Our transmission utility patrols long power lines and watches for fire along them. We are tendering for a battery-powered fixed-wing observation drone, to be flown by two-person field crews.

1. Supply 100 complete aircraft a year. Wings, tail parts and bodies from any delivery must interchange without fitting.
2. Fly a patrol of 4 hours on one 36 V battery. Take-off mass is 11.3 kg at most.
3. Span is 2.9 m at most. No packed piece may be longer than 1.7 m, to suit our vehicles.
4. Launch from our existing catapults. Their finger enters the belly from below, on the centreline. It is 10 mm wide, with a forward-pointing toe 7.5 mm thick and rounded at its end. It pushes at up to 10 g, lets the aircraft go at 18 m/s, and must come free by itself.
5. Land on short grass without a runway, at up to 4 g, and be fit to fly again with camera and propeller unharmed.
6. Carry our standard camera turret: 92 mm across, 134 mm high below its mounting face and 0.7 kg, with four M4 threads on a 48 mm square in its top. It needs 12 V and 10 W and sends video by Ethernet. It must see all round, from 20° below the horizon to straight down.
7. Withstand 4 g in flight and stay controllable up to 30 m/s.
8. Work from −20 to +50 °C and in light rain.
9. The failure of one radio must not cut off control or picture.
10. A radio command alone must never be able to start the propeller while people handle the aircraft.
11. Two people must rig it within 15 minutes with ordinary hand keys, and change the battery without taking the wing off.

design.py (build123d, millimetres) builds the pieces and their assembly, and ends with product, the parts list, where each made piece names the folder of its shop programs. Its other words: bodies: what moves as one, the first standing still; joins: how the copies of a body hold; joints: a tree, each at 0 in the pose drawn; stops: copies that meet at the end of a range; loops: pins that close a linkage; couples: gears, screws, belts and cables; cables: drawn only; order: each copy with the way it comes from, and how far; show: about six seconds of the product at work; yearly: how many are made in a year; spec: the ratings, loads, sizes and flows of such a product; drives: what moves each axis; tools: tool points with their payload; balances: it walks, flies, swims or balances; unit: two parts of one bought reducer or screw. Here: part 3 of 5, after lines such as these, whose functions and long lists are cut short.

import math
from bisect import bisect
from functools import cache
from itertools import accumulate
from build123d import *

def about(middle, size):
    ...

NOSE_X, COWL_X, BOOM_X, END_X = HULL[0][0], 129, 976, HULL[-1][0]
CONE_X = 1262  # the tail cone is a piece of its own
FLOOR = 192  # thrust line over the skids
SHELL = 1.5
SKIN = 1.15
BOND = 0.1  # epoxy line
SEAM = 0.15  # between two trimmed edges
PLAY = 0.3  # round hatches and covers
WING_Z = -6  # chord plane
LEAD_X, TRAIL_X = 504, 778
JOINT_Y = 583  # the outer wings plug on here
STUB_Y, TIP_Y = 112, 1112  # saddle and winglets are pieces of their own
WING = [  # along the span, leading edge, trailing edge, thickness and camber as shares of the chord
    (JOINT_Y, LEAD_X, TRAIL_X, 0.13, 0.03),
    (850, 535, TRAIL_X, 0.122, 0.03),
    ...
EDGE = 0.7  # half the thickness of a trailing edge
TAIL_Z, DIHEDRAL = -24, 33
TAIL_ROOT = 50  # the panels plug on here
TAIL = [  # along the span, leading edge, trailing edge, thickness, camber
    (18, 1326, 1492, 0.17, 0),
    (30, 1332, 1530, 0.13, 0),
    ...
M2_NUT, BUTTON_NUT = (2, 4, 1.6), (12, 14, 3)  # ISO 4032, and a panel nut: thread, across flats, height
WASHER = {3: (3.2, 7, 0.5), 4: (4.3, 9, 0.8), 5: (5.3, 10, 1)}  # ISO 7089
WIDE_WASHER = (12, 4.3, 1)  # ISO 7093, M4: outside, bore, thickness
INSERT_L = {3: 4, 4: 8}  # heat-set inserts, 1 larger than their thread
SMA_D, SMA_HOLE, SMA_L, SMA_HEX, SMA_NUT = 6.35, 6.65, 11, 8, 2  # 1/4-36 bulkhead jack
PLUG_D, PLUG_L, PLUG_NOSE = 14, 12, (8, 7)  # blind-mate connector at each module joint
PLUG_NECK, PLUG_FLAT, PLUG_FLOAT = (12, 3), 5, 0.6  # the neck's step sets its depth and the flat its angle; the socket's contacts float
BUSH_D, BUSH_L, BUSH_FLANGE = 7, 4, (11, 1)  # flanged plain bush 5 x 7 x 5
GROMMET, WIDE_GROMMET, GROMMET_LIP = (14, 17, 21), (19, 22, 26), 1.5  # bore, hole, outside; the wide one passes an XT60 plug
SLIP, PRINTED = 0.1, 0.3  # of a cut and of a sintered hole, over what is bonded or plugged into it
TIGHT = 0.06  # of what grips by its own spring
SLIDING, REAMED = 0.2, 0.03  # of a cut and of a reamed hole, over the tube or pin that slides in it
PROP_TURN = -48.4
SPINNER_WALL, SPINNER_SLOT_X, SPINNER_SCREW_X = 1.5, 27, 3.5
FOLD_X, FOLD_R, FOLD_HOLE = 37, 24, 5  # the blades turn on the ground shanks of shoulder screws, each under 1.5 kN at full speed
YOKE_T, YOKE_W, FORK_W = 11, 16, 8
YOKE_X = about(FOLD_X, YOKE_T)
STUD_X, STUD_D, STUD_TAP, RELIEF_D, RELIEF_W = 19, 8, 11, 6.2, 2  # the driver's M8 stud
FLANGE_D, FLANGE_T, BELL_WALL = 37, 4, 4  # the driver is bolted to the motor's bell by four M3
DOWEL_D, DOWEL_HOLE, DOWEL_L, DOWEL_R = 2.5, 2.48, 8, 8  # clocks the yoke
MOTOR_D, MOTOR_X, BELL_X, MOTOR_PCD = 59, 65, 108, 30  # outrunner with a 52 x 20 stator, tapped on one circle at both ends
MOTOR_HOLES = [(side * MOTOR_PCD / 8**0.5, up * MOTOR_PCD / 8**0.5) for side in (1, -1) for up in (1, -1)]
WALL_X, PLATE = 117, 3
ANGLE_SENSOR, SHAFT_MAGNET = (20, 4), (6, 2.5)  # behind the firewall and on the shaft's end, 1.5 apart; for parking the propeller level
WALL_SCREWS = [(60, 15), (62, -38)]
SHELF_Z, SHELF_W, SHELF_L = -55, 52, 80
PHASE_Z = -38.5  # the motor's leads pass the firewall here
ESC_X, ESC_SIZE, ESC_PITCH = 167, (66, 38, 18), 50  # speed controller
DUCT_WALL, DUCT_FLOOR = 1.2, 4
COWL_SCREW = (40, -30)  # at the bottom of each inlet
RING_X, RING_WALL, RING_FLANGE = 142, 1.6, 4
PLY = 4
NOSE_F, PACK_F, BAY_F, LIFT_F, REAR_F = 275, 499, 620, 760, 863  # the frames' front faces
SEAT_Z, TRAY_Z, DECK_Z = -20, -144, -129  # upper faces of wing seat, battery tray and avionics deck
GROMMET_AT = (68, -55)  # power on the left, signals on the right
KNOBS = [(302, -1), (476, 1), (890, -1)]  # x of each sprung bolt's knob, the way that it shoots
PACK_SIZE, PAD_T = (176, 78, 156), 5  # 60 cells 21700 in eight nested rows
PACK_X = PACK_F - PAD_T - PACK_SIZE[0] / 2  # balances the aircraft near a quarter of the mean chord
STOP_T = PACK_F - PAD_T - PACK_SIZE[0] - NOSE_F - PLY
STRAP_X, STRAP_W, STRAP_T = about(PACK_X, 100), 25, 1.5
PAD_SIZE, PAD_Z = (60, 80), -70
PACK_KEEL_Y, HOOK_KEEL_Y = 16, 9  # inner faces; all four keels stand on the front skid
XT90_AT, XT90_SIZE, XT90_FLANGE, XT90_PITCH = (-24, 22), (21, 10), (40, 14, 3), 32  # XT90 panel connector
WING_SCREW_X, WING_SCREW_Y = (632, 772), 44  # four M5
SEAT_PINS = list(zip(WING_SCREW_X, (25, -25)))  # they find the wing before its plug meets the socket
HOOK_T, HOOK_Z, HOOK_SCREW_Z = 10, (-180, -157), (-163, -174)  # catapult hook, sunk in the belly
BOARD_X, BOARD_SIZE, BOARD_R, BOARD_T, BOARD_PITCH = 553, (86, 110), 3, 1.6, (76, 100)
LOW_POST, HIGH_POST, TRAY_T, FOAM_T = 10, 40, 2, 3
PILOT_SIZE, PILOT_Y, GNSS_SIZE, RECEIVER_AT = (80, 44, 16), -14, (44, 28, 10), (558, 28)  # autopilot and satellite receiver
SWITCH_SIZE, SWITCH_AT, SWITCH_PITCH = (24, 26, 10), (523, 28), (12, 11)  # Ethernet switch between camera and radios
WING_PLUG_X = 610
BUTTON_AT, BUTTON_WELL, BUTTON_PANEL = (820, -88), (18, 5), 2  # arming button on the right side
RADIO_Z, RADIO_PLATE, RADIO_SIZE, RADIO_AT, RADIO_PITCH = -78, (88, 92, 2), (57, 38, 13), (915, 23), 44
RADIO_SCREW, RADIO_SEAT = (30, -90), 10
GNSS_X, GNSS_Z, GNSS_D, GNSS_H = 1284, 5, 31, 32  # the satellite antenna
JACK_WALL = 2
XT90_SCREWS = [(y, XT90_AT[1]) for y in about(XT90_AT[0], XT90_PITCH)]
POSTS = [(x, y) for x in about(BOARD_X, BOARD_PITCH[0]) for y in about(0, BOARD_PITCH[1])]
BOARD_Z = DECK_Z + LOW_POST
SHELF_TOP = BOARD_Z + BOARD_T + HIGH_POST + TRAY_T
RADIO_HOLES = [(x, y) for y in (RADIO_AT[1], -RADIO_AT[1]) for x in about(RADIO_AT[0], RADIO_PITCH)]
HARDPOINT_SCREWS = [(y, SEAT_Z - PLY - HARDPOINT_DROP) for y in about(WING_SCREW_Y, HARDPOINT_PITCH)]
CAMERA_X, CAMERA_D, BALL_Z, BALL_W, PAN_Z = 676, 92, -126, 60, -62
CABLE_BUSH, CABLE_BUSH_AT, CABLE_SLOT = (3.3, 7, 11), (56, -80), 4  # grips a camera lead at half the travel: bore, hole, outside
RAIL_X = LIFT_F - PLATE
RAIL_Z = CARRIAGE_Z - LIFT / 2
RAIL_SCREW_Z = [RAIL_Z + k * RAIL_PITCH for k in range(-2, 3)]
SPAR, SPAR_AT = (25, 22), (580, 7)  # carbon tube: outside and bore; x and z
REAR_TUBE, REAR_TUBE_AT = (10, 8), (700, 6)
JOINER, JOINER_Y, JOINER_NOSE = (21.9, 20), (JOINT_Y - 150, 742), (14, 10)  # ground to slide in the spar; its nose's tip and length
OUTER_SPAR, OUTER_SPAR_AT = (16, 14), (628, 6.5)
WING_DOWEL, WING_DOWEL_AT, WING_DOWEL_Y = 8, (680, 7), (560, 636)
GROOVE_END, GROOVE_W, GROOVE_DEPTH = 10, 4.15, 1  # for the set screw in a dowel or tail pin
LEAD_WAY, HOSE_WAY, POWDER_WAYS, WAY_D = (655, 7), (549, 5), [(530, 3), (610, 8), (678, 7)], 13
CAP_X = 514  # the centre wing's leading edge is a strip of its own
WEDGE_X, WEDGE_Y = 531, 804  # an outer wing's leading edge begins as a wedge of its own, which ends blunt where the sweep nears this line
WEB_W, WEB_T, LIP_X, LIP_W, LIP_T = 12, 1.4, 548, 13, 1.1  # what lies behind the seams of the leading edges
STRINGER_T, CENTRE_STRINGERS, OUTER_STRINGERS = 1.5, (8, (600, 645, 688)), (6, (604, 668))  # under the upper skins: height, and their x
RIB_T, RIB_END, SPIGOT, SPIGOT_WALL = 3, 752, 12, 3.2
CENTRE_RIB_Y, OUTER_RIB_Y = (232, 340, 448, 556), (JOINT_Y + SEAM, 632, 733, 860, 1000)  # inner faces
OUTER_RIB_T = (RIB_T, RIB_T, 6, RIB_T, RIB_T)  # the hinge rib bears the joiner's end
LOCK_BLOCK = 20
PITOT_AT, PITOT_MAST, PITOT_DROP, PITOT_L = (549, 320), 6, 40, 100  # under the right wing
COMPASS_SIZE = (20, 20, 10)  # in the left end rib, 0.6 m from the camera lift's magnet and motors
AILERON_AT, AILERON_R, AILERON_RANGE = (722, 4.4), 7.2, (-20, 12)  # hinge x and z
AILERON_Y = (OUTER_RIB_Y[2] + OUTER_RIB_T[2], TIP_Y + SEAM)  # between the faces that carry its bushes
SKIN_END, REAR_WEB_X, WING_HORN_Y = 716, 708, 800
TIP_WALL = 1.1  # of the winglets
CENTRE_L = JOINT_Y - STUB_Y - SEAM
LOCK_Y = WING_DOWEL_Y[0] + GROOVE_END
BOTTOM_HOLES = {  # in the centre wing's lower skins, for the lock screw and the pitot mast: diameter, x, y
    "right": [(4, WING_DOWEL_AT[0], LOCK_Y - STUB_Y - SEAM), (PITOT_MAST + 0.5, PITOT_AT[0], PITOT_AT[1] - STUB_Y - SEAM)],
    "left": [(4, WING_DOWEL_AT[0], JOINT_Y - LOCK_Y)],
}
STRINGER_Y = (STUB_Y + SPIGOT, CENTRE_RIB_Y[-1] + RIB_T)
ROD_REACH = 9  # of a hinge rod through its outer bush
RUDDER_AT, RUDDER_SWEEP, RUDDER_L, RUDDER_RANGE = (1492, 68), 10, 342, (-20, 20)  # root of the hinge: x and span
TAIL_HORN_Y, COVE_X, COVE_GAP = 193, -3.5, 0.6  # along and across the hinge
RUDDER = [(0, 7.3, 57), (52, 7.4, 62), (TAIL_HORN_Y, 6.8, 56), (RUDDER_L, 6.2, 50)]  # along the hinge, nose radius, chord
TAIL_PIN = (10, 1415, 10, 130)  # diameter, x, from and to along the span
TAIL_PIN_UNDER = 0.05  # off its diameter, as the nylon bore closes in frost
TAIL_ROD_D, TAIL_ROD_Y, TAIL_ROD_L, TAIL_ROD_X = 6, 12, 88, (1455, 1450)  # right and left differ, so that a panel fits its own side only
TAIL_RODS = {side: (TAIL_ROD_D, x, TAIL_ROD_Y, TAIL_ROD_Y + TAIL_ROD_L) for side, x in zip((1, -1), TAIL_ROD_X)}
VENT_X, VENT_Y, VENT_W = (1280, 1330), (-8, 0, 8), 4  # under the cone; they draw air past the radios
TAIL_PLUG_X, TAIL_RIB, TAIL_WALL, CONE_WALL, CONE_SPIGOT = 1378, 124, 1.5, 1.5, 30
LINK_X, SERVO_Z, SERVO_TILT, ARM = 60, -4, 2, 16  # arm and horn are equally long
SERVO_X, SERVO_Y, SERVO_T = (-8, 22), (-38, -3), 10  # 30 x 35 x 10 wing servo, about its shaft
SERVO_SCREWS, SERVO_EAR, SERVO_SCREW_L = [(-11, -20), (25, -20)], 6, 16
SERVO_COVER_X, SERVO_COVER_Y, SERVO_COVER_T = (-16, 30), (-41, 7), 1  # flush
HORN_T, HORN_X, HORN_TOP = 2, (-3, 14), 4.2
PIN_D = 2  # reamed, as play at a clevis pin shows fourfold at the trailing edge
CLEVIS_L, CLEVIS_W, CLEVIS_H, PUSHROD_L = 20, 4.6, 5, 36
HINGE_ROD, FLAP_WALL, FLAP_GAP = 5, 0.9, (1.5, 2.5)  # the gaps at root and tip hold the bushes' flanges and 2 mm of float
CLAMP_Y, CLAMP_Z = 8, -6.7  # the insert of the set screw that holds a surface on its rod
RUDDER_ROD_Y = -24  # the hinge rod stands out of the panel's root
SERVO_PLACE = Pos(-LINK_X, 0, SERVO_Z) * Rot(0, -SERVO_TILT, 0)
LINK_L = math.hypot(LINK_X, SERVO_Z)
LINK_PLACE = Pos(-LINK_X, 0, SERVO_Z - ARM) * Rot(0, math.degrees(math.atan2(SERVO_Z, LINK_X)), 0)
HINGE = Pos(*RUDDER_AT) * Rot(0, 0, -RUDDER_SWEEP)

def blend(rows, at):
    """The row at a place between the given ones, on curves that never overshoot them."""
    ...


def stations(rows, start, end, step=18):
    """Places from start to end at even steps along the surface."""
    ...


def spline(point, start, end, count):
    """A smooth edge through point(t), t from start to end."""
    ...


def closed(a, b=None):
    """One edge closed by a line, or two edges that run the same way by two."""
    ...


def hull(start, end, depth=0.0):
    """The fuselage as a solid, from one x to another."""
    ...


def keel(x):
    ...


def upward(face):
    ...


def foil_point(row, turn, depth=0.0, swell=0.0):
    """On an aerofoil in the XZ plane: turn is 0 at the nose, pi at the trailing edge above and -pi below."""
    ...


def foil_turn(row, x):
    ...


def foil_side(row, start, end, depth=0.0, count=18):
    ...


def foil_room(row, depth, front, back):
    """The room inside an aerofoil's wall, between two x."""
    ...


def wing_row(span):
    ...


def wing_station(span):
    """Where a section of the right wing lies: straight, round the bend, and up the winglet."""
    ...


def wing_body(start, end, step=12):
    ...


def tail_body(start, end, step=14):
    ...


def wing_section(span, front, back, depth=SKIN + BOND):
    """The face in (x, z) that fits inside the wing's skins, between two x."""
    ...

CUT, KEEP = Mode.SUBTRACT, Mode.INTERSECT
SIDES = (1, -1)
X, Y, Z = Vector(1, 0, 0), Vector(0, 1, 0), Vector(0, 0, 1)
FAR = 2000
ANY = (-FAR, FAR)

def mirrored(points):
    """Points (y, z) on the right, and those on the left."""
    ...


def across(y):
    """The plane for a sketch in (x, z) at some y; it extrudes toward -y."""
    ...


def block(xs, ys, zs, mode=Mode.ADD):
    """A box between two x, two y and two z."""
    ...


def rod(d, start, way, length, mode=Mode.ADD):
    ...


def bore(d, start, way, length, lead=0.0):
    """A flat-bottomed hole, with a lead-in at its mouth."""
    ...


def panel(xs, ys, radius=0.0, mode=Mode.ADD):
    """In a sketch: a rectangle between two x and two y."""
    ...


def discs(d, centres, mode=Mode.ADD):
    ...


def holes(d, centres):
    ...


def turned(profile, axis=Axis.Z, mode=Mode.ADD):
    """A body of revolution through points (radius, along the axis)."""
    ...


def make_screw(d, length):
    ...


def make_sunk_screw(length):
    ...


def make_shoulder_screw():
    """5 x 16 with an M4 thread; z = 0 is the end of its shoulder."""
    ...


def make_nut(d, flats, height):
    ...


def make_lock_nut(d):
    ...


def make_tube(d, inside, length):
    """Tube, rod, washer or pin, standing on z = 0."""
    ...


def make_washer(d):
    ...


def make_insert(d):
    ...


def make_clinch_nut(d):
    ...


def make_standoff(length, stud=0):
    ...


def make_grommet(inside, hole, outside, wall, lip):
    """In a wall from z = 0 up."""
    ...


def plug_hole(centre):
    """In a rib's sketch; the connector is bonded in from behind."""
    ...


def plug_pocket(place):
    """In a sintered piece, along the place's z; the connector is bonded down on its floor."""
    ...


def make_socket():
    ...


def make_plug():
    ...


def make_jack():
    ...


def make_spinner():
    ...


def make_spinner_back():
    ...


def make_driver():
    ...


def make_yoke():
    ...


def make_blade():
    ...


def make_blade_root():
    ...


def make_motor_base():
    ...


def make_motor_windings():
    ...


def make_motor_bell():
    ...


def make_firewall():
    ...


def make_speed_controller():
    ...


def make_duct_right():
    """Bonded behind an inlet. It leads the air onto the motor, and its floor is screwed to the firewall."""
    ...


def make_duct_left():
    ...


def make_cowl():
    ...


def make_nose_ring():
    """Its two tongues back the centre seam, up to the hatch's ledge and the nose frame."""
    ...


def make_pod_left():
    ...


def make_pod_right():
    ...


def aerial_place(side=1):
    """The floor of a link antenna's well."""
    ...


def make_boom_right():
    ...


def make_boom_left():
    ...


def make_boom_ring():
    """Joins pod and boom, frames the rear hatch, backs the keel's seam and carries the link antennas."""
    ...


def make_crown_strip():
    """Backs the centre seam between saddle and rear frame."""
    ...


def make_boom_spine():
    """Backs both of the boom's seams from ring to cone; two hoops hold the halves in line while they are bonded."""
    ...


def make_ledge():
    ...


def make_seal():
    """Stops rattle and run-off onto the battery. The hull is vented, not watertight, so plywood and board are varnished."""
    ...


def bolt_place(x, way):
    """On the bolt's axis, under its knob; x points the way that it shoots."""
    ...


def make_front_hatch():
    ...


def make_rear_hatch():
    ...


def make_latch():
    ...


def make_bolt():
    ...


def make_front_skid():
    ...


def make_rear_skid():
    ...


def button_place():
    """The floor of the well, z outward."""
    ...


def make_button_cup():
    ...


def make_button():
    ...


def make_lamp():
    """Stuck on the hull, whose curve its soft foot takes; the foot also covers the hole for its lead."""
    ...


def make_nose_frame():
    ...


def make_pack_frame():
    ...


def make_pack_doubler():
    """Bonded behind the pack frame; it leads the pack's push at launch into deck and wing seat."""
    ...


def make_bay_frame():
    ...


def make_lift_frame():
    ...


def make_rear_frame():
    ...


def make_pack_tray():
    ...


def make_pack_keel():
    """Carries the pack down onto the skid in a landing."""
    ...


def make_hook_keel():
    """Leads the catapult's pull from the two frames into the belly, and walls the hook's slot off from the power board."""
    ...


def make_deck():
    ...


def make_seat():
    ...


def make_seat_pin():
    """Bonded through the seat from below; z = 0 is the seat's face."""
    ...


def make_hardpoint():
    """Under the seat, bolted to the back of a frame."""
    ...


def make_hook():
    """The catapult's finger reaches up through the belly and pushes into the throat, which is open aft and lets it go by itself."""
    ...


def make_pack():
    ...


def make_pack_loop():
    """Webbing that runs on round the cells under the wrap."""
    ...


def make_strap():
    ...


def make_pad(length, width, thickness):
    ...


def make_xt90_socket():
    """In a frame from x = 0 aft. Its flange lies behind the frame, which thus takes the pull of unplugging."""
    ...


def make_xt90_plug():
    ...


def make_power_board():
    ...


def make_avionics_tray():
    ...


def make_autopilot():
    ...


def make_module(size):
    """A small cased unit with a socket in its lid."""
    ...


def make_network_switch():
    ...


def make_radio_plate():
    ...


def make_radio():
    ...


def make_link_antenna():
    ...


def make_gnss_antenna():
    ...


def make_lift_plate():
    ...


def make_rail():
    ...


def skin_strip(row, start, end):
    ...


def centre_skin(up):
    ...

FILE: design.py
def centre_bottom(hand):
    with BuildPart() as skin:
        centre_skin(-1)
        for d, x, y in BOTTOM_HOLES[hand]:
            bore(d, (x, y, 0), -Z, 20)
    return skin.part


def make_centre_bottom_right():
    return centre_bottom("right")


def make_centre_bottom_left():
    return centre_bottom("left")


def make_leading_edge():
    row = wing_row(0)
    turn = foil_turn(row, CAP_X + 3)
    with BuildPart() as cap:
        extrude(Face(skin_strip(row, -turn, turn)), CENTRE_L, Y)
        block((0, CAP_X - SEAM / 2), ANY, ANY, KEEP)
    return cap.part


def inside_z(span, x, up, depth=SKIN + BOND):
    """The inner face of the upper or the lower skin."""
    row = wing_row(span)
    near = foil_point(row, up * foil_turn(row, x), depth).X
    return foil_point(row, up * foil_turn(row, 2 * x - near), depth).Z


def web_length():
    return (JOINT_Y - RIB_T - STUB_Y - SPIGOT) / 2


def make_front_web():
    """A channel whose flanges back the seams between leading edge and skins; two lie end to end in each half."""
    front, back = about(CAP_X, WEB_W)
    with BuildPart() as web:
        with BuildSketch(Plane.XZ):
            add(wing_section(0, front, back))
            add(wing_section(0, LEAD_X, back - WEB_T, SKIN + BOND + WEB_T), mode=CUT)
        extrude(amount=-web_length())
    return web.part


def stringer_top(span, x):
    return min(inside_z(span, edge, 1) for edge in about(x, STRINGER_T))


def make_centre_stringer():
    """Sketched in (y, z), from its upper edge."""
    with BuildPart() as stringer:
        with BuildSketch():
            panel((0, STRINGER_Y[1] - STRINGER_Y[0]), (-CENTRE_STRINGERS[0], 0))
        extrude(amount=STRINGER_T)
    return stringer.part


def outer_stringer(k):
    """Sketched in (y, z)."""
    (height, xs), ends = OUTER_STRINGERS, (OUTER_RIB_Y[1], TIP_Y - SPIGOT)
    with BuildPart() as stringer:
        with BuildSketch():
            add(upward(Face(closed(*(spline(lambda y: Vector(y, stringer_top(y, xs[k]) - drop), *ends, 6) for drop in (0, height))))))
        extrude(amount=STRINGER_T)
    return stringer.part


def make_front_stringer():
    return outer_stringer(0)


def make_rear_stringer():
    return outer_stringer(1)


def stringer_slots(span, stringers):
    height, xs = stringers
    for x in xs:
        panel(about(x, STRINGER_T + SLIP), (stringer_top(span, x) - height - SLIP, FAR), mode=CUT)


def tube_holes(*tubes, play=SLIP):
    for d, centre in tubes:
        holes(d + play, [centre])


def make_centre_rib():
    with BuildPart() as rib:
        with BuildSketch():
            add(wing_section(0, CAP_X + WEB_W / 2, RIB_END))
            tube_holes((SPAR[0], SPAR_AT), (REAR_TUBE[0], REAR_TUBE_AT), play=SLIDING)
            holes(WAY_D, [LEAD_WAY, HOSE_WAY])
            panel((606, 639), (-1, 15), 7.5, CUT)
            stringer_slots(0, CENTRE_STRINGERS)
        extrude(amount=RIB_T)
    return rib.part


def make_end_rib():
    with BuildPart() as rib:
        with BuildSketch():
            add(wing_section(0, LEAD_X, RIB_END))
            tube_holes((SPAR[0], SPAR_AT), (REAR_TUBE[0], REAR_TUBE_AT), (WING_DOWEL, WING_DOWEL_AT), (BUSH_D, AILERON_AT), play=SLIDING)
            plug_hole(LEAD_WAY)
            panel(*(about(middle, size + SLIP) for middle, size in zip(HOSE_WAY, COMPASS_SIZE[1:])), mode=CUT)
        extrude(amount=RIB_T)
    return rib.part


def make_outer_rib(k):
    span, play = OUTER_RIB_Y[k] + OUTER_RIB_T[k], SLIP if k < 2 else SLIDING
    front = [LIP_X, LIP_X, LIP_X, LEAD_X, wing_row(span)[0] + LIP_W + 1][k]
    with BuildPart() as rib:
        with BuildSketch():
            add(wing_section(span, front, RIB_END if span <= AILERON_Y[0] else REAR_WEB_X))
            tube_holes((OUTER_SPAR[0], OUTER_SPAR_AT), play=play)
            if k:
                holes(WAY_D, [LEAD_WAY])
                stringer_slots(span, OUTER_STRINGERS)
            else:
                plug_hole(LEAD_WAY)
            if span < JOINER_Y[1]:
                tube_holes((JOINER[0], SPAR_AT), play=play)
            if span < WING_DOWEL_Y[1]:
                tube_holes((WING_DOWEL, WING_DOWEL_AT))
            if span <= AILERON_Y[0]:
                tube_holes((BUSH_D, AILERON_AT))
        extrude(amount=OUTER_RIB_T[k])
    return rib.part


def make_root_rib():
    return make_outer_rib(0)


def make_dowel_rib():
    return make_outer_rib(1)


def make_hinge_rib():
    return make_outer_rib(2)


def make_servo_rib():
    return make_outer_rib(3)


def make_tip_rib():
    return make_outer_rib(4)


def make_rear_web():
    """Closes the wing ahead of the aileron; sketched in (y, z)."""
    ends, x = (AILERON_Y[0], TIP_Y - SPIGOT), REAR_WEB_X + RIB_T
    with BuildPart() as web:
        with BuildSketch():
            add(upward(Face(closed(*(spline(lambda y: Vector(y, inside_z(y, x, up)), *ends, 4) for up in SIDES)))))
        extrude(amount=RIB_T)
    return web.part


def wing_nose(start, end, depth, width):
    """The outer wing's nose as a solid, some depth under the outside and some width aft from the leading edge."""
    def section(y):
        row = wing_row(y)
        turn = foil_turn(row, row[0] + width)
        return Pos(0, y, 0) * closed(foil_side(row, -turn, turn, depth))

    return Solid.make_loft([section(y) for y in stations(WING, start, end, 40)])


@cache
def make_nose_wedge_right():
    """Flush with the skins, which are bonded onto its lip."""
    start, end, width = OUTER_RIB_Y[0], OUTER_RIB_Y[3], LIP_X - LEAD_X + 4
    with BuildPart() as room:
        add(wing_nose(start + 1, end + 1, SKIN + BOND + LIP_T, width + 4))
        for y in (*OUTER_RIB_Y[:3], end - RIB_T / 2):
            block(ANY, (y, y + RIB_T / 2), ANY, CUT)
    with BuildPart() as wedge:
        add(wing_nose(start, end, 0, width))
        block((0, WEDGE_X - SEAM), (0, WEDGE_Y), ANY, KEEP)
        add(wing_nose(start, end, SKIN + BOND, width))
        block((0, LIP_X), ANY, ANY, KEEP)
        add(room.part, mode=CUT)
    return wedge.part


def make_nose_wedge_left():
    return mirror(make_nose_wedge_right(), Plane.XZ)


@cache
def make_nose_strip_right():
    """Backs the seam between the two skins, from the servo rib to the winglet."""
    start, end = OUTER_RIB_Y[3] + RIB_T, TIP_Y - SPIGOT - PLAY
    with BuildPart() as strip:
        add(wing_nose(start, end, SKIN + BOND, LIP_W))
        add(wing_nose(start - 1, end + 1, SKIN + BOND + LIP_T, LIP_W + 4), mode=CUT)
    return strip.part


def make_nose_strip_left():
    return mirror(make_nose_strip_right(), Plane.XZ)


def make_joiner_nose():
    """Bonded into the joiner's end, z = 0; it leads the joiner into the spar."""
    (outside, inside), (tip, length) = JOINER, JOINER_NOSE
    rim, spigot = (outside - PRINTED) / 2, (inside - PRINTED) / 2
    with BuildPart() as nose:
        turned([(tip / 2 - 1.5, -length), (tip / 2, -length), (rim, -1), (rim, 0), (spigot, 0), (spigot, length - 0.5), (spigot - 0.5, length),
            (spigot - 1.5, length), (spigot - 1.5, -1)])
    return nose.part


def filler(x, length):
    """A block that fills the centre wing from skin to skin."""
    extrude(Plane.XZ * wing_section(0, *about(x, length)), length / 2, both=True)


def lock_seat():
    return round(inside_z(0, WING_DOWEL_AT[0], -1), 1) + 0.5


def make_lock_block():
    x, z = WING_DOWEL_AT
    with BuildPart() as lock:
        filler(x, LOCK_BLOCK)
        bore(WING_DOWEL + PRINTED, (x, LOCK_BLOCK / 2, z), -Y, LOCK_BLOCK, 0.5)
        bore(4, (x, 0, lock_seat() + INSERT_L[3] + 1), -Z, 20)
        bore(3.2, (x, 0, z), -Z, 20)
    return lock.part


def make_pitot_block():
    """Bonded to both skins; the hoses leave by its window."""
    with BuildPart() as holder:
        filler(PITOT_AT[0], 14)
        block(about(PITOT_AT[0], 9), ANY, (1, 13), CUT)
        bore(PITOT_MAST + PRINTED, (PITOT_AT[0], 0, 1), -Z, 20)
    return holder.part


def make_pitot():
    with BuildPart() as pitot:
        rod(PITOT_MAST, (0, 0, 2), -Z, PITOT_DROP + 5)
        with Locations((0, 0, -PITOT_DROP)):
            turned([(0, 0), (2, 0), (2, 3 - PITOT_L), (0.8, -PITOT_L), (0.5, -PITOT_L), (0.5, -10), (0, -10)], Axis.X)
    return pitot.part


@cache
def make_pin(d, length, under=0.0):
    """A set screw stands in the groove near its free end, z = 0."""
    r, floor, (near, far) = (d - under) / 2, d / 2 - GROOVE_DEPTH, about(GROOVE_END, GROOVE_W)
    with BuildPart() as pin:
        turned([(0, 0), (r - 1, 0), (r, 1), (r, near), (floor, near), (floor, far), (r, far), (r, length - 0.5), (r - 0.5, length),
            (0, length)])
    return pin.part


def make_wing_dowel():
    return make_pin(WING_DOWEL, WING_DOWEL_Y[1] - WING_DOWEL_Y[0])


def wing_horn_place(side=1):
    return Pos(AILERON_AT[0], side * WING_HORN_Y, AILERON_AT[1])


def outer_skin(up):
    add(Solid.make_loft([Pos(0, y, 0) * skin_strip(wing_row(y), -0.12 * up, math.pi * up) for y in stations(WING, JOINT_Y + SEAM, TIP_Y, 60)]))
    block((WEDGE_X, TRAIL_X - 0.3), ANY, (up * SEAM / 2, up * FAR), KEEP)
    extrude(aileron_notch(), 50, both=True, mode=CUT)


def aileron_notch():
    with BuildSketch() as notch:
        panel((SKIN_END, TRAIL_X + 20), (AILERON_Y[0] - RIB_T, TIP_Y + 20), RIB_T + 0.5)
    return notch.sketch.moved(Pos(0, RIB_T, 0))


def servo_opening():
    with BuildSketch() as opening:
        panel(*(about(sum(v) / 2, v[1] - v[0] + 1) for v in (SERVO_COVER_X, SERVO_COVER_Y)), 3.5)
    return opening.sketch.moved(Pos(AILERON_AT[0] - LINK_X + 0.2, WING_HORN_Y, 0))


@cache
def make_outer_top_right():
    with BuildPart() as skin:
        outer_skin(1)
    return skin.part


@cache
def make_outer_bottom_right():
    with BuildPart() as skin:
        outer_skin(-1)
        extrude(servo_opening(), -20, mode=CUT)
    return skin.part


def make_outer_top_left():
    return mirror(make_outer_top_right(), Plane.XZ)


def make_outer_bottom_left():
    return mirror(make_outer_bottom_right(), Plane.XZ)


@cache
def make_servo_frame_right():
    """Bonded round the opening in the lower skin; its two posts reach the upper one."""
    spans = [WING_HORN_Y + y for y in (-55, -30, -5, 20)]
    with BuildPart() as frame:
        with Locations(wing_horn_place() * SERVO_PLACE):
            servo_tub()
            block((SERVO_COVER_X[0] - 6, SERVO_COVER_X[1] + 6), (SERVO_COVER_Y[0] - 6, SERVO_COVER_Y[1] + 6), (-9, -3))
            servo_pockets()
        add(Solid.make_loft([Pos(0, y, 0) * foil_room(wing_row(y), SKIN + BOND, OUTER_SPAR_AT[0], REAR_WEB_X) for y in spans]), mode=KEEP)
    return frame.part


def make_servo_frame_left():
    return mirror(make_servo_frame_right(), Plane.XZ)

@cache
def make_winglet_right():
    root, (spar_x, spar_z) = AILERON_Y[1], OUTER_SPAR_AT

    def room(span):
        lead, trail, *_ = row = wing_row(span)
        return wing_station(span) * foil_room(row, TIP_WALL, lead + 5, lead + 0.84 * (trail - lead))

    with BuildPart() as winglet:
        add(wing_body(root, WING[-1][0]))
        extrude(across(root) * wing_section(root, LEAD_X, REAR_WEB_X + RIB_T), SPIGOT + SEAM)
        add(Solid.make_loft([room(s) for s in stations(WING, root + 6, WING[-3][0] - 8, 14)]), mode=CUT)
        for bay in ((wing_row(root)[0] + 9, spar_x - 10), (spar_x + 10, REAR_WEB_X)):
            extrude(Face(foil_room(wing_row(root), SKIN + SHELL, *bay)).moved(Pos(0, root - SPIGOT - 1, 0)), SPIGOT + 8, Y, mode=CUT)
        bore(OUTER_SPAR[0] + PRINTED, (spar_x, TIP_Y - SPIGOT, spar_z), Y, SPIGOT + 7, 0.5)
        bore(BUSH_D + PRINTED, (AILERON_AT[0], root, AILERON_AT[1]), Y, BUSH_L + 1, 0.3)
        bore(HINGE_ROD + 1, (AILERON_AT[0], root, AILERON_AT[1]), Y, ROD_REACH + 3)
    return winglet.part


def make_winglet_left():
    return mirror(make_winglet_right(), Plane.XZ)


@cache
def make_aileron_right():
    """About its hinge; y = 0 is the horn."""
    size = AILERON_R, TRAIL_X - AILERON_AT[0], -AILERON_AT[1]
    with BuildPart() as aileron:
        flap([(y - WING_HORN_Y + side * gap, *size) for y, side, gap in zip(AILERON_Y, SIDES, FLAP_GAP)])
    return aileron.part


def make_aileron_left():
    return mirror(make_aileron_right(), Plane.XZ)


# ================================================================ control surfaces and their linkages
def flap_section(y, radius, chord, drop, wall=0.0):
    """A round nose and straight flanks; with a wall, the room inside."""
    length, lean = math.hypot(chord, drop), math.degrees(math.atan2(drop, chord))
    slope = math.asin((radius - EDGE) / length)
    end = length - (wall and (wall + 0.6 - EDGE) / math.tan(slope))
    radius, half = radius - wall, 0.6 if wall else EDGE
    top, bottom = (Vector(radius * math.sin(slope), y, up * radius * math.cos(slope)) for up in SIDES)
    flanks = Wire.make_polygon([bottom, (end, y, -half), (end, y, half), top], close=False)
    return Wire([Edge.make_three_point_arc(top, (-radius, y, 0), bottom), *flanks.edges()]).rotate(Axis.Y, -lean)


def flap(rows):
    """A hollow control surface through rows of (y, nose radius, chord, drop of the trailing edge)."""
    def row(y):
        k = min(max(bisect([r[0] for r in rows], y), 1), len(rows) - 1)
        return [a + (b - a) * (y - rows[k - 1][0]) / (rows[k][0] - rows[k - 1][0]) for a, b in zip(rows[k - 1], rows[k])]

    start, end = rows[0][0], rows[-1][0]
    add(Solid.make_loft([flap_section(*r) for r in rows], ruled=True))
    middle = (start if -start > end else end) / 2
    ribs = sorted([(start, start + 4), (-HORN_T / 2 - 3, CLAMP_Y + 4), about(middle, 3), (end - 4, end)])
    for (_, a), (b, _) in zip(ribs, ribs[1:]):
        add(Solid.make_loft([flap_section(*row(y), FLAP_WALL) for y in (a, *(r[0] for r in rows if a < r[0] < b), b)], ruled=True), mode=CUT)
    bore(HINGE_ROD + PRINTED, (0, start, 0), Y, end - start, 0.3)
    bore(4, (0, CLAMP_Y, CLAMP_Z + INSERT_L[3]), -Z, ARM)
    bore(3.2, (0, CLAMP_Y, 0), -Z, ARM)
    bore(4, (HORN_X[1] + 4, start, rows[0][3] / 3), Y, end - start)  # lets the powder out
    block((-HINGE_ROD + 0.3, HORN_X[1] + SLIP), about(0, HORN_T + PRINTED), (-ARM, HORN_TOP + SLIP), CUT)


def make_horn():
    """Bonded in its slot; the hinge rod passes through it."""
    with BuildPart() as horn:
        with BuildSketch():
            Polygon((HORN_X[0], 0), (HORN_X[0], -ARM), (-HORN_X[0] - 0.5, -ARM - 1.5), (HORN_X[1], -5), (HORN_X[1], 2), (0, HORN_TOP), align=None)
            discs(2 * HORN_TOP, [(0, 0)])
            discs(-2 * HORN_X[0], [(0, -ARM)])
            holes(HINGE_ROD + SLIP, [(0, 0)])
            holes(PIN_D, [(0, -ARM)])
        extrude(amount=HORN_T / 2, both=True)
    return horn.part


def servo_body(grow=0.0, mode=Mode.ADD):
    height = (-SERVO_T / 2 - 20 * grow, SERVO_T / 2)
    block((SERVO_X[0] - grow, SERVO_X[1] + grow), (SERVO_Y[0] - grow, SERVO_Y[1] + grow), height, mode)
    block((SERVO_X[0] - SERVO_EAR - grow, SERVO_X[1] + SERVO_EAR + grow), about(SERVO_SCREWS[0][1], 8 + 2 * grow), height, mode)


def make_servo():
    with BuildPart() as servo:
        servo_body()
        bore(5.05, (0, SERVO_Y[1], 0), -Y, 6)
        block((-2.7, 2.7), about(SERVO_Y[0], 8), (-1.5, 1.5), CUT)  # keyed socket for its lead
        for x, y in SERVO_SCREWS:
            bore(2.4, (x, y, SERVO_T), -Z, 2 * SERVO_T)
    return servo.part


def make_servo_arm():
    with BuildPart() as arm:
        with BuildSketch(Plane.XZ):
            Polygon((-4, 0), (-2.5, -ARM), (2.5, -ARM), (4, 0), align=None)
            discs(8, [(0, 0)])
            discs(5, [(0, -ARM)])
            holes(PIN_D, [(0, -ARM)])
        extrude(amount=HORN_T / 2, both=True)
        rod(5, (0, 0, 0), -Y, 6 - SERVO_Y[1] - 0.05)
    return arm.part


def servo_tub(mode=Mode.ADD):
    block((SERVO_COVER_X[0] - 1.5, SERVO_COVER_X[1] + 1.5), (SERVO_COVER_Y[0] - 1.5, SERVO_COVER_Y[1] + 1.5), (-9, SERVO_T / 2 + 1.2), mode)
    for x, y in SERVO_SCREWS:
        rod(7, (x, y, 0), Z, 26, mode)


def servo_pockets():
    block((SERVO_COVER_X[0] - PLAY, SERVO_COVER_X[1] + PLAY), (SERVO_COVER_Y[0] - PLAY, SERVO_COVER_Y[1] + PLAY), (-15, -SERVO_T / 2), CUT)
    servo_body(PLAY, CUT)
    block((SERVO_X[0] - PLAY, SERVO_X[1] + PLAY), (SERVO_Y[1], 4), about(0, SERVO_T), CUT)
    block((-3, 3), (SERVO_Y[0] - 12, SERVO_Y[0]), (-2.5, SERVO_T / 2), CUT)  # for the lead
    for x, y in SERVO_SCREWS:
        bore(1.7, (x, y, 0), Z, 11)


def make_servo_cover():
    with BuildPart() as cover:
        with BuildSketch():
            panel(SERVO_COVER_X, SERVO_COVER_Y, 3)
            panel((-7.5, 7.5), about(0, HORN_T + 1.2), 1.2, CUT)
            holes(2.4, SERVO_SCREWS)
        extrude(amount=SERVO_COVER_T / 2, both=True)
    return cover.part


def make_clevis():
    """About its pin; the M2 barrel lies along x."""
    with BuildPart() as clevis:
        with BuildSketch(Plane.XZ):
            panel((-CLEVIS_H / 2, CLEVIS_L - 7), about(0, CLEVIS_H), CLEVIS_H / 2 - 0.1)
            holes(PIN_D - REAMED - TIGHT, [(0, 0)])
        extrude(amount=CLEVIS_W / 2, both=True)
        rod(4, (CLEVIS_L, 0, 0), -X, 9)
        block((-CLEVIS_H, 9), about(0, HORN_T + 0.2), ANY, CUT)
        bore(2, (CLEVIS_L, 0, 0), -X, 10)
    return clevis.part


def make_pushrod():
    with BuildPart() as pushrod:
        rod(2, (0, 0, 0), -Z, PUSHROD_L)
    return pushrod.part


# ================================================================ tail; a panel lies in its own plane, y along its span
def tail_place(side=1):
    return Pos(0, 0, TAIL_Z) * Rot(90 - side * (90 - DIHEDRAL), 0, 0)


def tail_room(start, end, depth, inset=0.0):
    """Between the leading edge and the ruddervator's cove."""
    def section(span):
        row, hinge = blend(TAIL, span), RUDDER_AT[0] + (span - RUDDER_AT[1]) * math.tan(math.radians(RUDDER_SWEEP))
        return Pos(0, span, 0) * foil_room(row, depth, row[0] + 5 + inset, hinge - 9.5 - inset)

    return Solid.make_loft([section(s) for s in stations(TAIL, start, end, 24)])


def make_tail_cone():
    depth, jack = SHELL + BOND, (GNSS_X, 0, GNSS_Z)
    with BuildPart() as room:
        add(hull(CONE_X + 3, END_X - 9, CONE_WALL))
        add(hull(CONE_X - CONE_SPIGOT - 1, CONE_X + 5, depth + RING_WALL))
        with Locations(tail_place(1), tail_place(-1)):
            add(tail_room(TAIL[0][0] + 1, TAIL_ROOT - 3, CONE_WALL, 4))
            rod(PLUG_D + 4, (TAIL_PLUG_X, TAIL_ROOT, 0), -Y, PLUG_L + CONE_WALL, CUT)
        for side in SIDES:
            with Locations(tail_place(side)):
                for d, x, start, _ in (TAIL_PIN, TAIL_RODS[side]):
                    rod(d + 5, (x, start - 6, 0), Y, TAIL_ROOT, CUT)
        block(about(TAIL_PIN[1], 2), ANY, (TAIL_Z - 9, FAR), CUT)
        rod(GNSS_D - 3, (GNSS_X, 0, GNSS_Z - JACK_WALL - 3), Z, 10, CUT)
    with BuildPart() as cone:
        add(hull(CONE_X, END_X))
        add(hull(CONE_X - CONE_SPIGOT, CONE_X + 2, depth))
        rod(GNSS_D - 3, jack, -Z, 6)
        with Locations(tail_place(1), tail_place(-1)):
            add(tail_body(TAIL[0][0], TAIL_ROOT, 10))
        add(room.part, mode=CUT)
        for side in SIDES:
            plug_pocket(tail_place(side) * Plane((TAIL_PLUG_X, TAIL_ROOT, 0), X, -Y).location)
            with Locations(tail_place(side)):
                for d, x, start, _ in (TAIL_PIN, TAIL_RODS[side]):
                    bore(d + PRINTED, (x, TAIL_ROOT, 0), -Y, TAIL_ROOT - start, 0.5)
                bore(HINGE_ROD + 3, ((HINGE * Pos(0, RUDDER_ROD_Y + 3, 0)).position.X, TAIL_ROOT, 0), -Y, 8)
        with BuildSketch(Plane.XY.offset(keel(VENT_X[1]) + 6)):
            for y in VENT_Y:
                panel(VENT_X, about(y, VENT_W), VENT_W / 2 - 0.1)
        extrude(amount=-30, mode=CUT)
        bore(SMA_HOLE, jack, -Z, JACK_WALL)
        bore(SMA_HEX + 3, (GNSS_X, 0, GNSS_Z - JACK_WALL), -Z, 5)
    return cone.part


def tail_lock_place(side=1):
    """The insert of a panel's set screw, on its outer face; z points outward."""
    _, x, _, end = TAIL_PIN
    return Pos(x, end - GROOVE_END, -11 * side) * Rot(90 + 90 * side, 0, 0)


def tail_shell(side):
    """A panel as it lies on the right, with the bores for one side's pins."""
    root, horn, pins = TAIL_ROOT + SEAM, HINGE * Pos(0, TAIL_HORN_Y, 0), (TAIL_PIN, TAIL_RODS[side])
    with BuildPart() as room:
        add(tail_room(root + 2.5, RUDDER_AT[1] + RUDDER_L + 22, TAIL_WALL))
        block(ANY, about(TAIL_RIB, 1.5), ANY, CUT)
        for d, x, _, end in pins:
            rod(d + 3.5, (x, root, 0), Y, end + 7 - root, CUT)
        rod(PLUG_D + 4, (TAIL_PLUG_X, root, 0), Y, PLUG_L + TAIL_WALL, CUT)
        with Locations(tail_lock_place()):
            rod(8, (0, 0, 2), -Z, 26, CUT)
        with Locations(horn * SERVO_PLACE):
            servo_tub(CUT)
    with BuildPart() as tail:
        add(tail_body(root, RUDDER_AT[1] + RUDDER_L + 20))
        with Locations(HINGE):
            block(ANY, (RUDDER_L - SEAM, FAR), ANY, CUT)
            block((COVE_X, FAR), (0, FAR), ANY, CUT)
            for (a, near, _), (b, far, _) in zip(RUDDER, RUDDER[1:]):
                add(Solid.make_cone(near + COVE_GAP, far + COVE_GAP, b - a, Plane((0, a, 0), z_dir=Y)), mode=CUT)
            block((-8, 0), about(TAIL_HORN_Y, HORN_T + 2), (-20, 0), CUT)  # the horn swings into the lip
            bore(BUSH_D + PRINTED, (0, 0, 0), -Y, -RUDDER_ROD_Y, 0.3)
        add(room.part, mode=CUT)
        with Locations(horn * SERVO_PLACE):
            servo_pockets()
        for d, x, _, end in pins:
            bore(d + REAMED, (x, root, 0), Y, end + 5 - root, 0.5)
        plug_pocket(Plane((TAIL_PLUG_X, root, 0), X, Y).location)
        for x in (TAIL_PLUG_X + 16, TAIL_PIN[1] + 21, TAIL_ROD_X[0] + 17):
            bore(9, (x, root, 0), Y, TAIL_RIB + 2 - root)  # for the lead, and to let the powder out
        with Locations(tail_lock_place()):
            bore(4, (0, 0, 3), -Z, INSERT_L[3] + 3.5)
            bore(3.2, (0, 0, 0), -Z, 11)
    return tail.part


def make_tail_right():
    return tail_shell(1)


def make_tail_left():
    return mirror(tail_shell(-1), Plane.XY)


def make_tail_tip():
    seam = RUDDER_AT[1] + RUDDER_L
    cut = Plane(HINGE * across(RUDDER_L).location)
    mouth = (tail_room(seam - 24, seam + 22, TAIL_WALL + BOND, 0.2) & Face.make_rect(FAR, FAR, cut)).face()
    with BuildPart() as tip:
        add(tail_body(seam - 24, TAIL[-1][0], 8))
        with Locations(HINGE):
            block(ANY, (-FAR, RUDDER_L), ANY, CUT)
            bore(BUSH_D + PRINTED, (0, RUDDER_L, 0), Y, BUSH_L + 1, 0.3)
            bore(HINGE_ROD + 1, (0, RUDDER_L, 0), Y, ROD_REACH + 3)
        extrude(mouth, 10, cut.z_dir)
        add(tail_room(seam - 25, TAIL[-4][0] + 8, 2 * TAIL_WALL, 6), mode=CUT)
    return tip.part


@cache
def make_ruddervator_right():
    """About its hinge; y = 0 is the horn."""
    gaps = (FLAP_GAP[0], 0, 0, -FLAP_GAP[1])
    with BuildPart() as ruddervator:
        flap([(y + gap - TAIL_HORN_Y, radius, chord, 0) for (y, radius, chord), gap in zip(RUDDER, gaps)])
    return ruddervator.part


def make_ruddervator_left():
    return mirror(make_ruddervator_right(), Plane.XZ)


def make_tail_pin():
    d, _, start, end = TAIL_PIN
    return make_pin(d, end - start, TAIL_PIN_UNDER)


# ================================================================ assembly
AIR = Pos(0, 0, FLOOR)
WINGS = AIR * Pos(0, 0, WING_Z)
PROP = AIR * Rot(PROP_TURN, 0, 0)
BLADES = [PROP, PROP * Rot(180, 0, 0)]
TAILS = [AIR * tail_place(side) for side in SIDES]
FLAPS = [WINGS * wing_horn_place(side) for side in SIDES]
FLAPS += [tail * HINGE * Pos(0, TAIL_HORN_Y, 0) * Rot(90 - 90 * side, 0, 0) for tail, side in zip(TAILS, SIDES)]
HANDS = [90 - 90 * side for side in SIDES * 2]  # on the left, servo and cover lie turned over
TURRET = AIR * Pos(CAMERA_X, 0, BALL_Z)
JACKS = [*(AIR * aerial_place(side) for side in SIDES), AIR * Pos(GNSS_X, 0, GNSS_Z)]
FRAME_XS = (NOSE_F, PACK_F, BAY_F, LIFT_F, REAR_F)
WING_SCREWS = [(x, side * WING_SCREW_Y) for x in WING_SCREW_X for side in SIDES]
RIB_NAMES = ["Root rib", "Dowel rib", "Hinge rib", "Servo rib", "Tip rib"]


def on(point, way=Z, frame=AIR):
    """A place with its z along a way."""
    return frame * Plane(point, z_dir=way).location


def keyed_on(point, way, frame=AIR):
    """The same, with its x aft."""
    return frame * Plane(point, X, way).location


def frame_at(x):
    return AIR * Plane.YZ.offset(x).location


def rib_at(y, side, thickness=RIB_T):
    """A rib, by its inner face."""
    return WINGS * across(side * y + thickness * (side > 0)).location


def span_at(y, length, side):
    """A straight piece of the centre wing, by its inner end."""
    return WINGS * Pos(0, side * y - length * (side < 0), 0)


def on_edge(x, thickness, side, y=0.0, z=0.0):
    """A strip along the wing that is sketched in (y, z), by its middle."""
    return WINGS * Plane((x - side * thickness / 2, side * y, z), Y * side, X * side).location


def spanwise(centre, y, side=1):
    """On a wing's tube, z outward."""
    return keyed_on((centre[0], side * y, centre[1]), Y * side, WINGS)


PLY_SCREWS = {  # M4 through a frame: the wide washer's place, and the screw's length
    "Hardpoint": ([on((x, y, z), -X) for x in (BAY_F, LIFT_F) for y, z in mirrored(HARDPOINT_SCREWS)], 16),
    "Rail": ([on((LIFT_F + PLY, 0, z), X) for z in RAIL_SCREW_Z], 12),
    "Radio plate": ([on((REAR_F, y, z), -X) for y, z in mirrored([RADIO_SCREW])], 10),
}
MODULE_SOCKETS = [keyed_on((WING_PLUG_X, 0, SEAT_Z - PLY + PLUG_NECK[1]), Z), *(spanwise(LEAD_WAY, JOINT_Y, side) for side in SIDES),
    *(keyed_on((TAIL_PLUG_X, TAIL_ROOT, 0), Y, tail) for tail in TAILS)]
MODULE_PLUGS = [keyed_on((WING_PLUG_X, 0, SEAT_Z), Z), *(place * Pos(0, 0, SEAM) for place in MODULE_SOCKETS[1:])]
BLADE_NUTS = [keyed_on((FOLD_X, -YOKE_W / 2, FOLD_R), -Y, blade) for blade in BLADES]
COMPASS = WINGS * Plane((HOSE_WAY[0], COMPASS_SIZE[0] / 2 + 0.5 - JOINT_Y, HOSE_WAY[1] - COMPASS_SIZE[2] / 2), -Y, Z).location
WING_LOCKS = [on((WING_DOWEL_AT[0], side * LOCK_Y, lock_seat()), -Z, WINGS) for side in SIDES]
TAIL_LOCKS = [tail * tail_lock_place(side) for tail, side in zip(TAILS, SIDES)]
CLAMPS = [on((0, side * CLAMP_Y, 0), -Z, flap_at) for flap_at, side in zip(FLAPS, SIDES * 2)]
CLEVISES = [flap_at * LINK_PLACE * end for flap_at in FLAPS for end in (Location(), Pos(LINK_L, 0, 0) * Rot(0, 0, 180))]

if __name__ == "__main__":
    def each(places, piece):
        return [place * piece for place in places]

    def ply_screws(name):
        places, length = PLY_SCREWS[name]
        return each([place * Pos(0, 0, WIDE_WASHER[2]) for place in places], make_screw(4, length))

    assembly = Compound(children=[
        AIR * make_pod_right(),  # Pod right-1
        AIR * make_pod_left(),  # Pod left-1
        AIR * make_boom_right(),  # Boom right-1
        AIR * make_boom_left(),  # Boom left-1
        AIR * make_nose_ring(),  # Nose ring-1
        AIR * make_boom_ring(),  # Boom ring-1
        AIR * make_crown_strip(),  # Crown strip-1
        AIR * make_boom_spine(),  # Boom spine-1
        AIR * make_tail_cone(),  # Tail cone-1
        AIR * make_front_skid(),  # Front skid-1
        AIR * make_rear_skid(),  # Rear skid-1
        frame_at(NOSE_F) * make_nose_frame(),  # Nose frame-1
        frame_at(PACK_F) * make_pack_frame(),  # Pack frame-1
        frame_at(PACK_F + PLY) * make_pack_doubler(),  # Pack doubler-1
        frame_at(BAY_F) * make_bay_frame(),  # Bay frame-1
        frame_at(LIFT_F) * make_lift_frame(),  # Lift frame-1
        frame_at(REAR_F) * make_rear_frame(),  # Rear frame-1
        *each([on((x, y, z), X) for x in FRAME_XS[:2] for y, z in mirrored([GROMMET_AT])], make_grommet(*WIDE_GROMMET, PLY, GROMMET_LIP)),  # Wide grommet
        *each([on((x, y, z), X) for x in FRAME_XS[2:] for y, z in mirrored([GROMMET_AT])], make_grommet(*GROMMET, PLY, GROMMET_LIP)),  # Grommet
        *each([on((BAY_F, y, z), X) for y, z in mirrored([CABLE_BUSH_AT])], make_grommet(*CABLE_BUSH, PLY, GROMMET_LIP)),  # Strain relief
        on((0, 0, TRAY_Z)) * make_pack_tray(),  # Pack tray-1
        *each([AIR * across(y).location for y in (PACK_KEEL_Y + PLY, -PACK_KEEL_Y)], make_pack_keel()),  # Pack keel
        *each([AIR * across(y).location for y in (HOOK_KEEL_Y + PLY, -HOOK_KEEL_Y)], make_hook_keel()),  # Hook keel
        on((0, 0, DECK_Z)) * make_deck(),  # Deck-1
        on((0, 0, SEAT_Z)) * make_seat(),  # Seat-1
        *each([on((x, y, SEAT_Z)) for x, y in SEAT_PINS], make_seat_pin()),  # Seat pin
        *each([on((x, y, SEAT_Z - PLY)) for x, y in WING_SCREWS], make_hardpoint()),  # Hardpoint
        AIR * make_hook(),  # Hook-1
        *each([on((PACK_F - WASHER[4][2], 0, z), -X) for z in HOOK_SCREW_Z], make_screw(4, 12)),  # Hook screw
        *each([on((PACK_F, 0, z), -X) for z in HOOK_SCREW_Z], make_washer(4)),  # Hook washer
        *each([on((BAY_F + PLY, 0, z), X) for z in HOOK_SCREW_Z], make_sunk_screw(12)),  # Heel screw
        *ply_screws("Hardpoint"),  # Hardpoint screw
        *each(PLY_SCREWS["Hardpoint"][0], make_tube(*WIDE_WASHER)),  # Hardpoint washer
        AIR * make_ledge(),  # Ledge-1
        AIR * make_seal(),  # Hatch seal-1
        AIR * make_front_hatch(),  # Front hatch-1
        AIR * make_rear_hatch(),  # Rear hatch-1
        *each([AIR * bolt_place(*knob) for knob in KNOBS], make_latch()),  # Latch
        *each([AIR * bolt_place(*knob) for knob in KNOBS], make_bolt()),  # Latch bolt

        AIR * Plane((WALL_X, 0, 0), -Z, X).location * make_firewall(),  # Firewall-1
        *each([on((WALL_X + PLATE, y, z), -X) for y, z in mirrored(WALL_SCREWS)], make_insert(4)),  # Firewall insert
        *each([on((WALL_X, y, z), -X) for y, z in mirrored(WALL_SCREWS)], make_screw(4, 10)),  # Firewall screw
        on((WALL_X, 0, PHASE_Z), X) * make_grommet(*GROMMET, PLATE, GROMMET_LIP),  # Firewall grommet-1
        AIR * make_motor_base(),  # Motor stator-1
        AIR * make_motor_windings(),  # Motor windings-1
        PROP * make_motor_bell(),  # Motor bell-1
        *each([on((WALL_X + PLATE, y, z), X) for y, z in MOTOR_HOLES], make_screw(4, 8)),  # Motor screw
        on((WALL_X - 1, 0, 0), X, PROP) * make_tube(SHAFT_MAGNET[0], 0, SHAFT_MAGNET[1]),  # Shaft magnet-1
        on((WALL_X + PLATE, 0, 0), X) * make_tube(ANGLE_SENSOR[0], 0, ANGLE_SENSOR[1]),  # Angle sensor-1
        on((ESC_X, 0, SHELF_Z)) * make_speed_controller(),  # Speed controller-1
        *each([on((x, 0, SHELF_Z - PLATE), -Z) for x in about(ESC_X, ESC_PITCH)], make_screw(3, 8)),  # Controller screw
        AIR * make_cowl(),  # Cowl-1
        AIR * make_duct_right(),  # Duct right-1
        AIR * make_duct_left(),  # Duct left-1
        *each([on((WALL_X - DUCT_FLOOR, y, z), -X) for y, z in mirrored([COWL_SCREW])], make_screw(3, 8)),  # Cowl screw
        PROP * make_driver(),  # Driver-1
        *each([on((MOTOR_X - FLANGE_T, y, z), -X, PROP) for y, z in MOTOR_HOLES], make_screw(3, 8)),  # Driver screw
        on((YOKE_X[1] - DOWEL_L / 2, 0, DOWEL_R), X, PROP) * make_tube(DOWEL_D, 0, DOWEL_L),  # Yoke dowel-1
        PROP * make_spinner_back(),  # Spinner back-1
        PROP * make_yoke(),  # Yoke-1
        on((YOKE_X[0], 0, 0), -X, PROP) * make_lock_nut(STUD_D),  # Yoke nut-1
        *each(BLADES, make_blade()),  # Blade
        *each(BLADES, make_blade_root()),  # Blade root
        *each([keyed_on((FOLD_X, -YOKE_W / 2, FOLD_R), Y, blade) for blade in BLADES], make_shoulder_screw()),  # Blade screw
        *each(BLADE_NUTS, make_washer(4)),  # Blade washer
        *each([place * Pos(0, 0, WASHER[4][2]) for place in BLADE_NUTS], make_lock_nut(4)),  # Blade nut
        PROP * make_spinner(),  # Spinner-1
        on((SPINNER_SCREW_X, 0, 0), -X, PROP) * make_screw(3, 25),  # Spinner screw-1

        on((PACK_X, 0, TRAY_Z)) * make_pack(),  # Battery-1
        on((PACK_X, 0, TRAY_Z)) * make_pack_loop(),  # Battery loop-1
        *each([on((x, 0, TRAY_Z)) for x in STRAP_X], make_strap()),  # Strap
        frame_at(NOSE_F + PLY) * Pos(0, PAD_Z, 0) * make_pad(*PAD_SIZE, STOP_T),  # Battery stop-1
        frame_at(PACK_F - PAD_T) * Pos(0, PAD_Z, 0) * make_pad(*PAD_SIZE, PAD_T),  # Battery pad-1
        on((PACK_F, *XT90_AT)) * make_xt90_socket(),  # Battery socket-1
        *each([on((PACK_F, y, z), -X) for y, z in XT90_SCREWS], make_washer(3)),  # Socket washer
        *each([on((PACK_F - WASHER[3][2], y, z), -X) for y, z in XT90_SCREWS], make_screw(3, 8)),  # Socket screw
        on((PACK_F, *XT90_AT)) * make_xt90_plug(),  # Battery plug-1
        *each([on((x, y, DECK_Z)) for x, y in POSTS], make_standoff(LOW_POST)),  # Low standoff
        *each([on((x, y, DECK_Z - PLY), -Z) for x, y in POSTS], make_screw(3, 8)),  # Deck screw
        on((BOARD_X, 0, BOARD_Z)) * make_power_board(),  # Power board-1
        *each([on((x, y, BOARD_Z + BOARD_T)) for x, y in POSTS], make_standoff(HIGH_POST, 6)),  # High standoff
        on((BOARD_X, 0, SHELF_TOP)) * make_avionics_tray(),  # Avionics tray-1
        *each([on((x, y, SHELF_TOP)) for x, y in POSTS], make_screw(3, 6)),  # Tray screw
        on((BOARD_X, PILOT_Y, SHELF_TOP)) * make_pad(PILOT_SIZE[0] - 8, PILOT_SIZE[1] - 8, FOAM_T),  # Autopilot pad-1
        on((BOARD_X, PILOT_Y, SHELF_TOP + FOAM_T)) * make_autopilot(),  # Autopilot-1
        on((*RECEIVER_AT, SHELF_TOP)) * make_pad(GNSS_SIZE[0] - 8, GNSS_SIZE[1] - 8, FOAM_T),  # Receiver pad-1
        on((*RECEIVER_AT, SHELF_TOP + FOAM_T)) * make_module(GNSS_SIZE),  # Satellite receiver-1
        on((*SWITCH_AT, SHELF_TOP)) * make_pad(SWITCH_SIZE[0] - 4, SWITCH_SIZE[1] - 4, FOAM_T),  # Network pad-1
        on((*SWITCH_AT, SHELF_TOP + FOAM_T)) * make_network_switch(),  # Network switch-1
        AIR * make_button_cup(),  # Button cup-1
        AIR * button_place() * make_button(),  # Arming button-1
        AIR * button_place() * Pos(0, 0, -BUTTON_PANEL - BUTTON_NUT[2]) * make_nut(*BUTTON_NUT),  # Button nut-1
        AIR * make_lamp(),  # Arming lamp-1
        on((0, 0, RADIO_Z - RADIO_PLATE[2])) * make_radio_plate(),  # Radio plate-1
        *each([on((REAR_F + PLY + RADIO_PLATE[2], y, z), X) for y, z in mirrored([RADIO_SCREW])], make_clinch_nut(4)),  # Clinch nut
        *ply_screws("Radio plate"),  # Radio plate screw
        *each(PLY_SCREWS["Radio plate"][0], make_tube(*WIDE_WASHER)),  # Radio plate washer
        *each([on((RADIO_AT[0], side * RADIO_AT[1], RADIO_Z)) for side in SIDES], make_radio()),  # Radio
        *each([on((x, y, RADIO_Z - RADIO_PLATE[2]), -Z) for x, y in RADIO_HOLES], make_clinch_nut(3)),  # Radio nut
        *each([on((x, y, RADIO_Z + RADIO_SEAT)) for x, y in RADIO_HOLES], make_screw(3, 14)),  # Radio screw

        *each([jack * Pos(0, 0, -JACK_WALL) for jack in JACKS], make_jack()),  # Antenna jack
        *each(JACKS, make_nut(SMA_D, SMA_HEX, SMA_NUT)),  # Jack nut
        *each(JACKS[:2], make_link_antenna()),  # Link antenna
        JACKS[2] * make_gnss_antenna(),  # Satellite antenna-1
        *each(MODULE_SOCKETS, make_socket()),  # Socket
        *each(MODULE_PLUGS, make_plug()),  # Plug

        AIR * Plane((LIFT_F, 0, 0), Z, -X).location * make_lift_plate(),  # Lift plate-1
        on((RAIL_X, 0, RAIL_Z)) * make_rail(),  # Rail-1
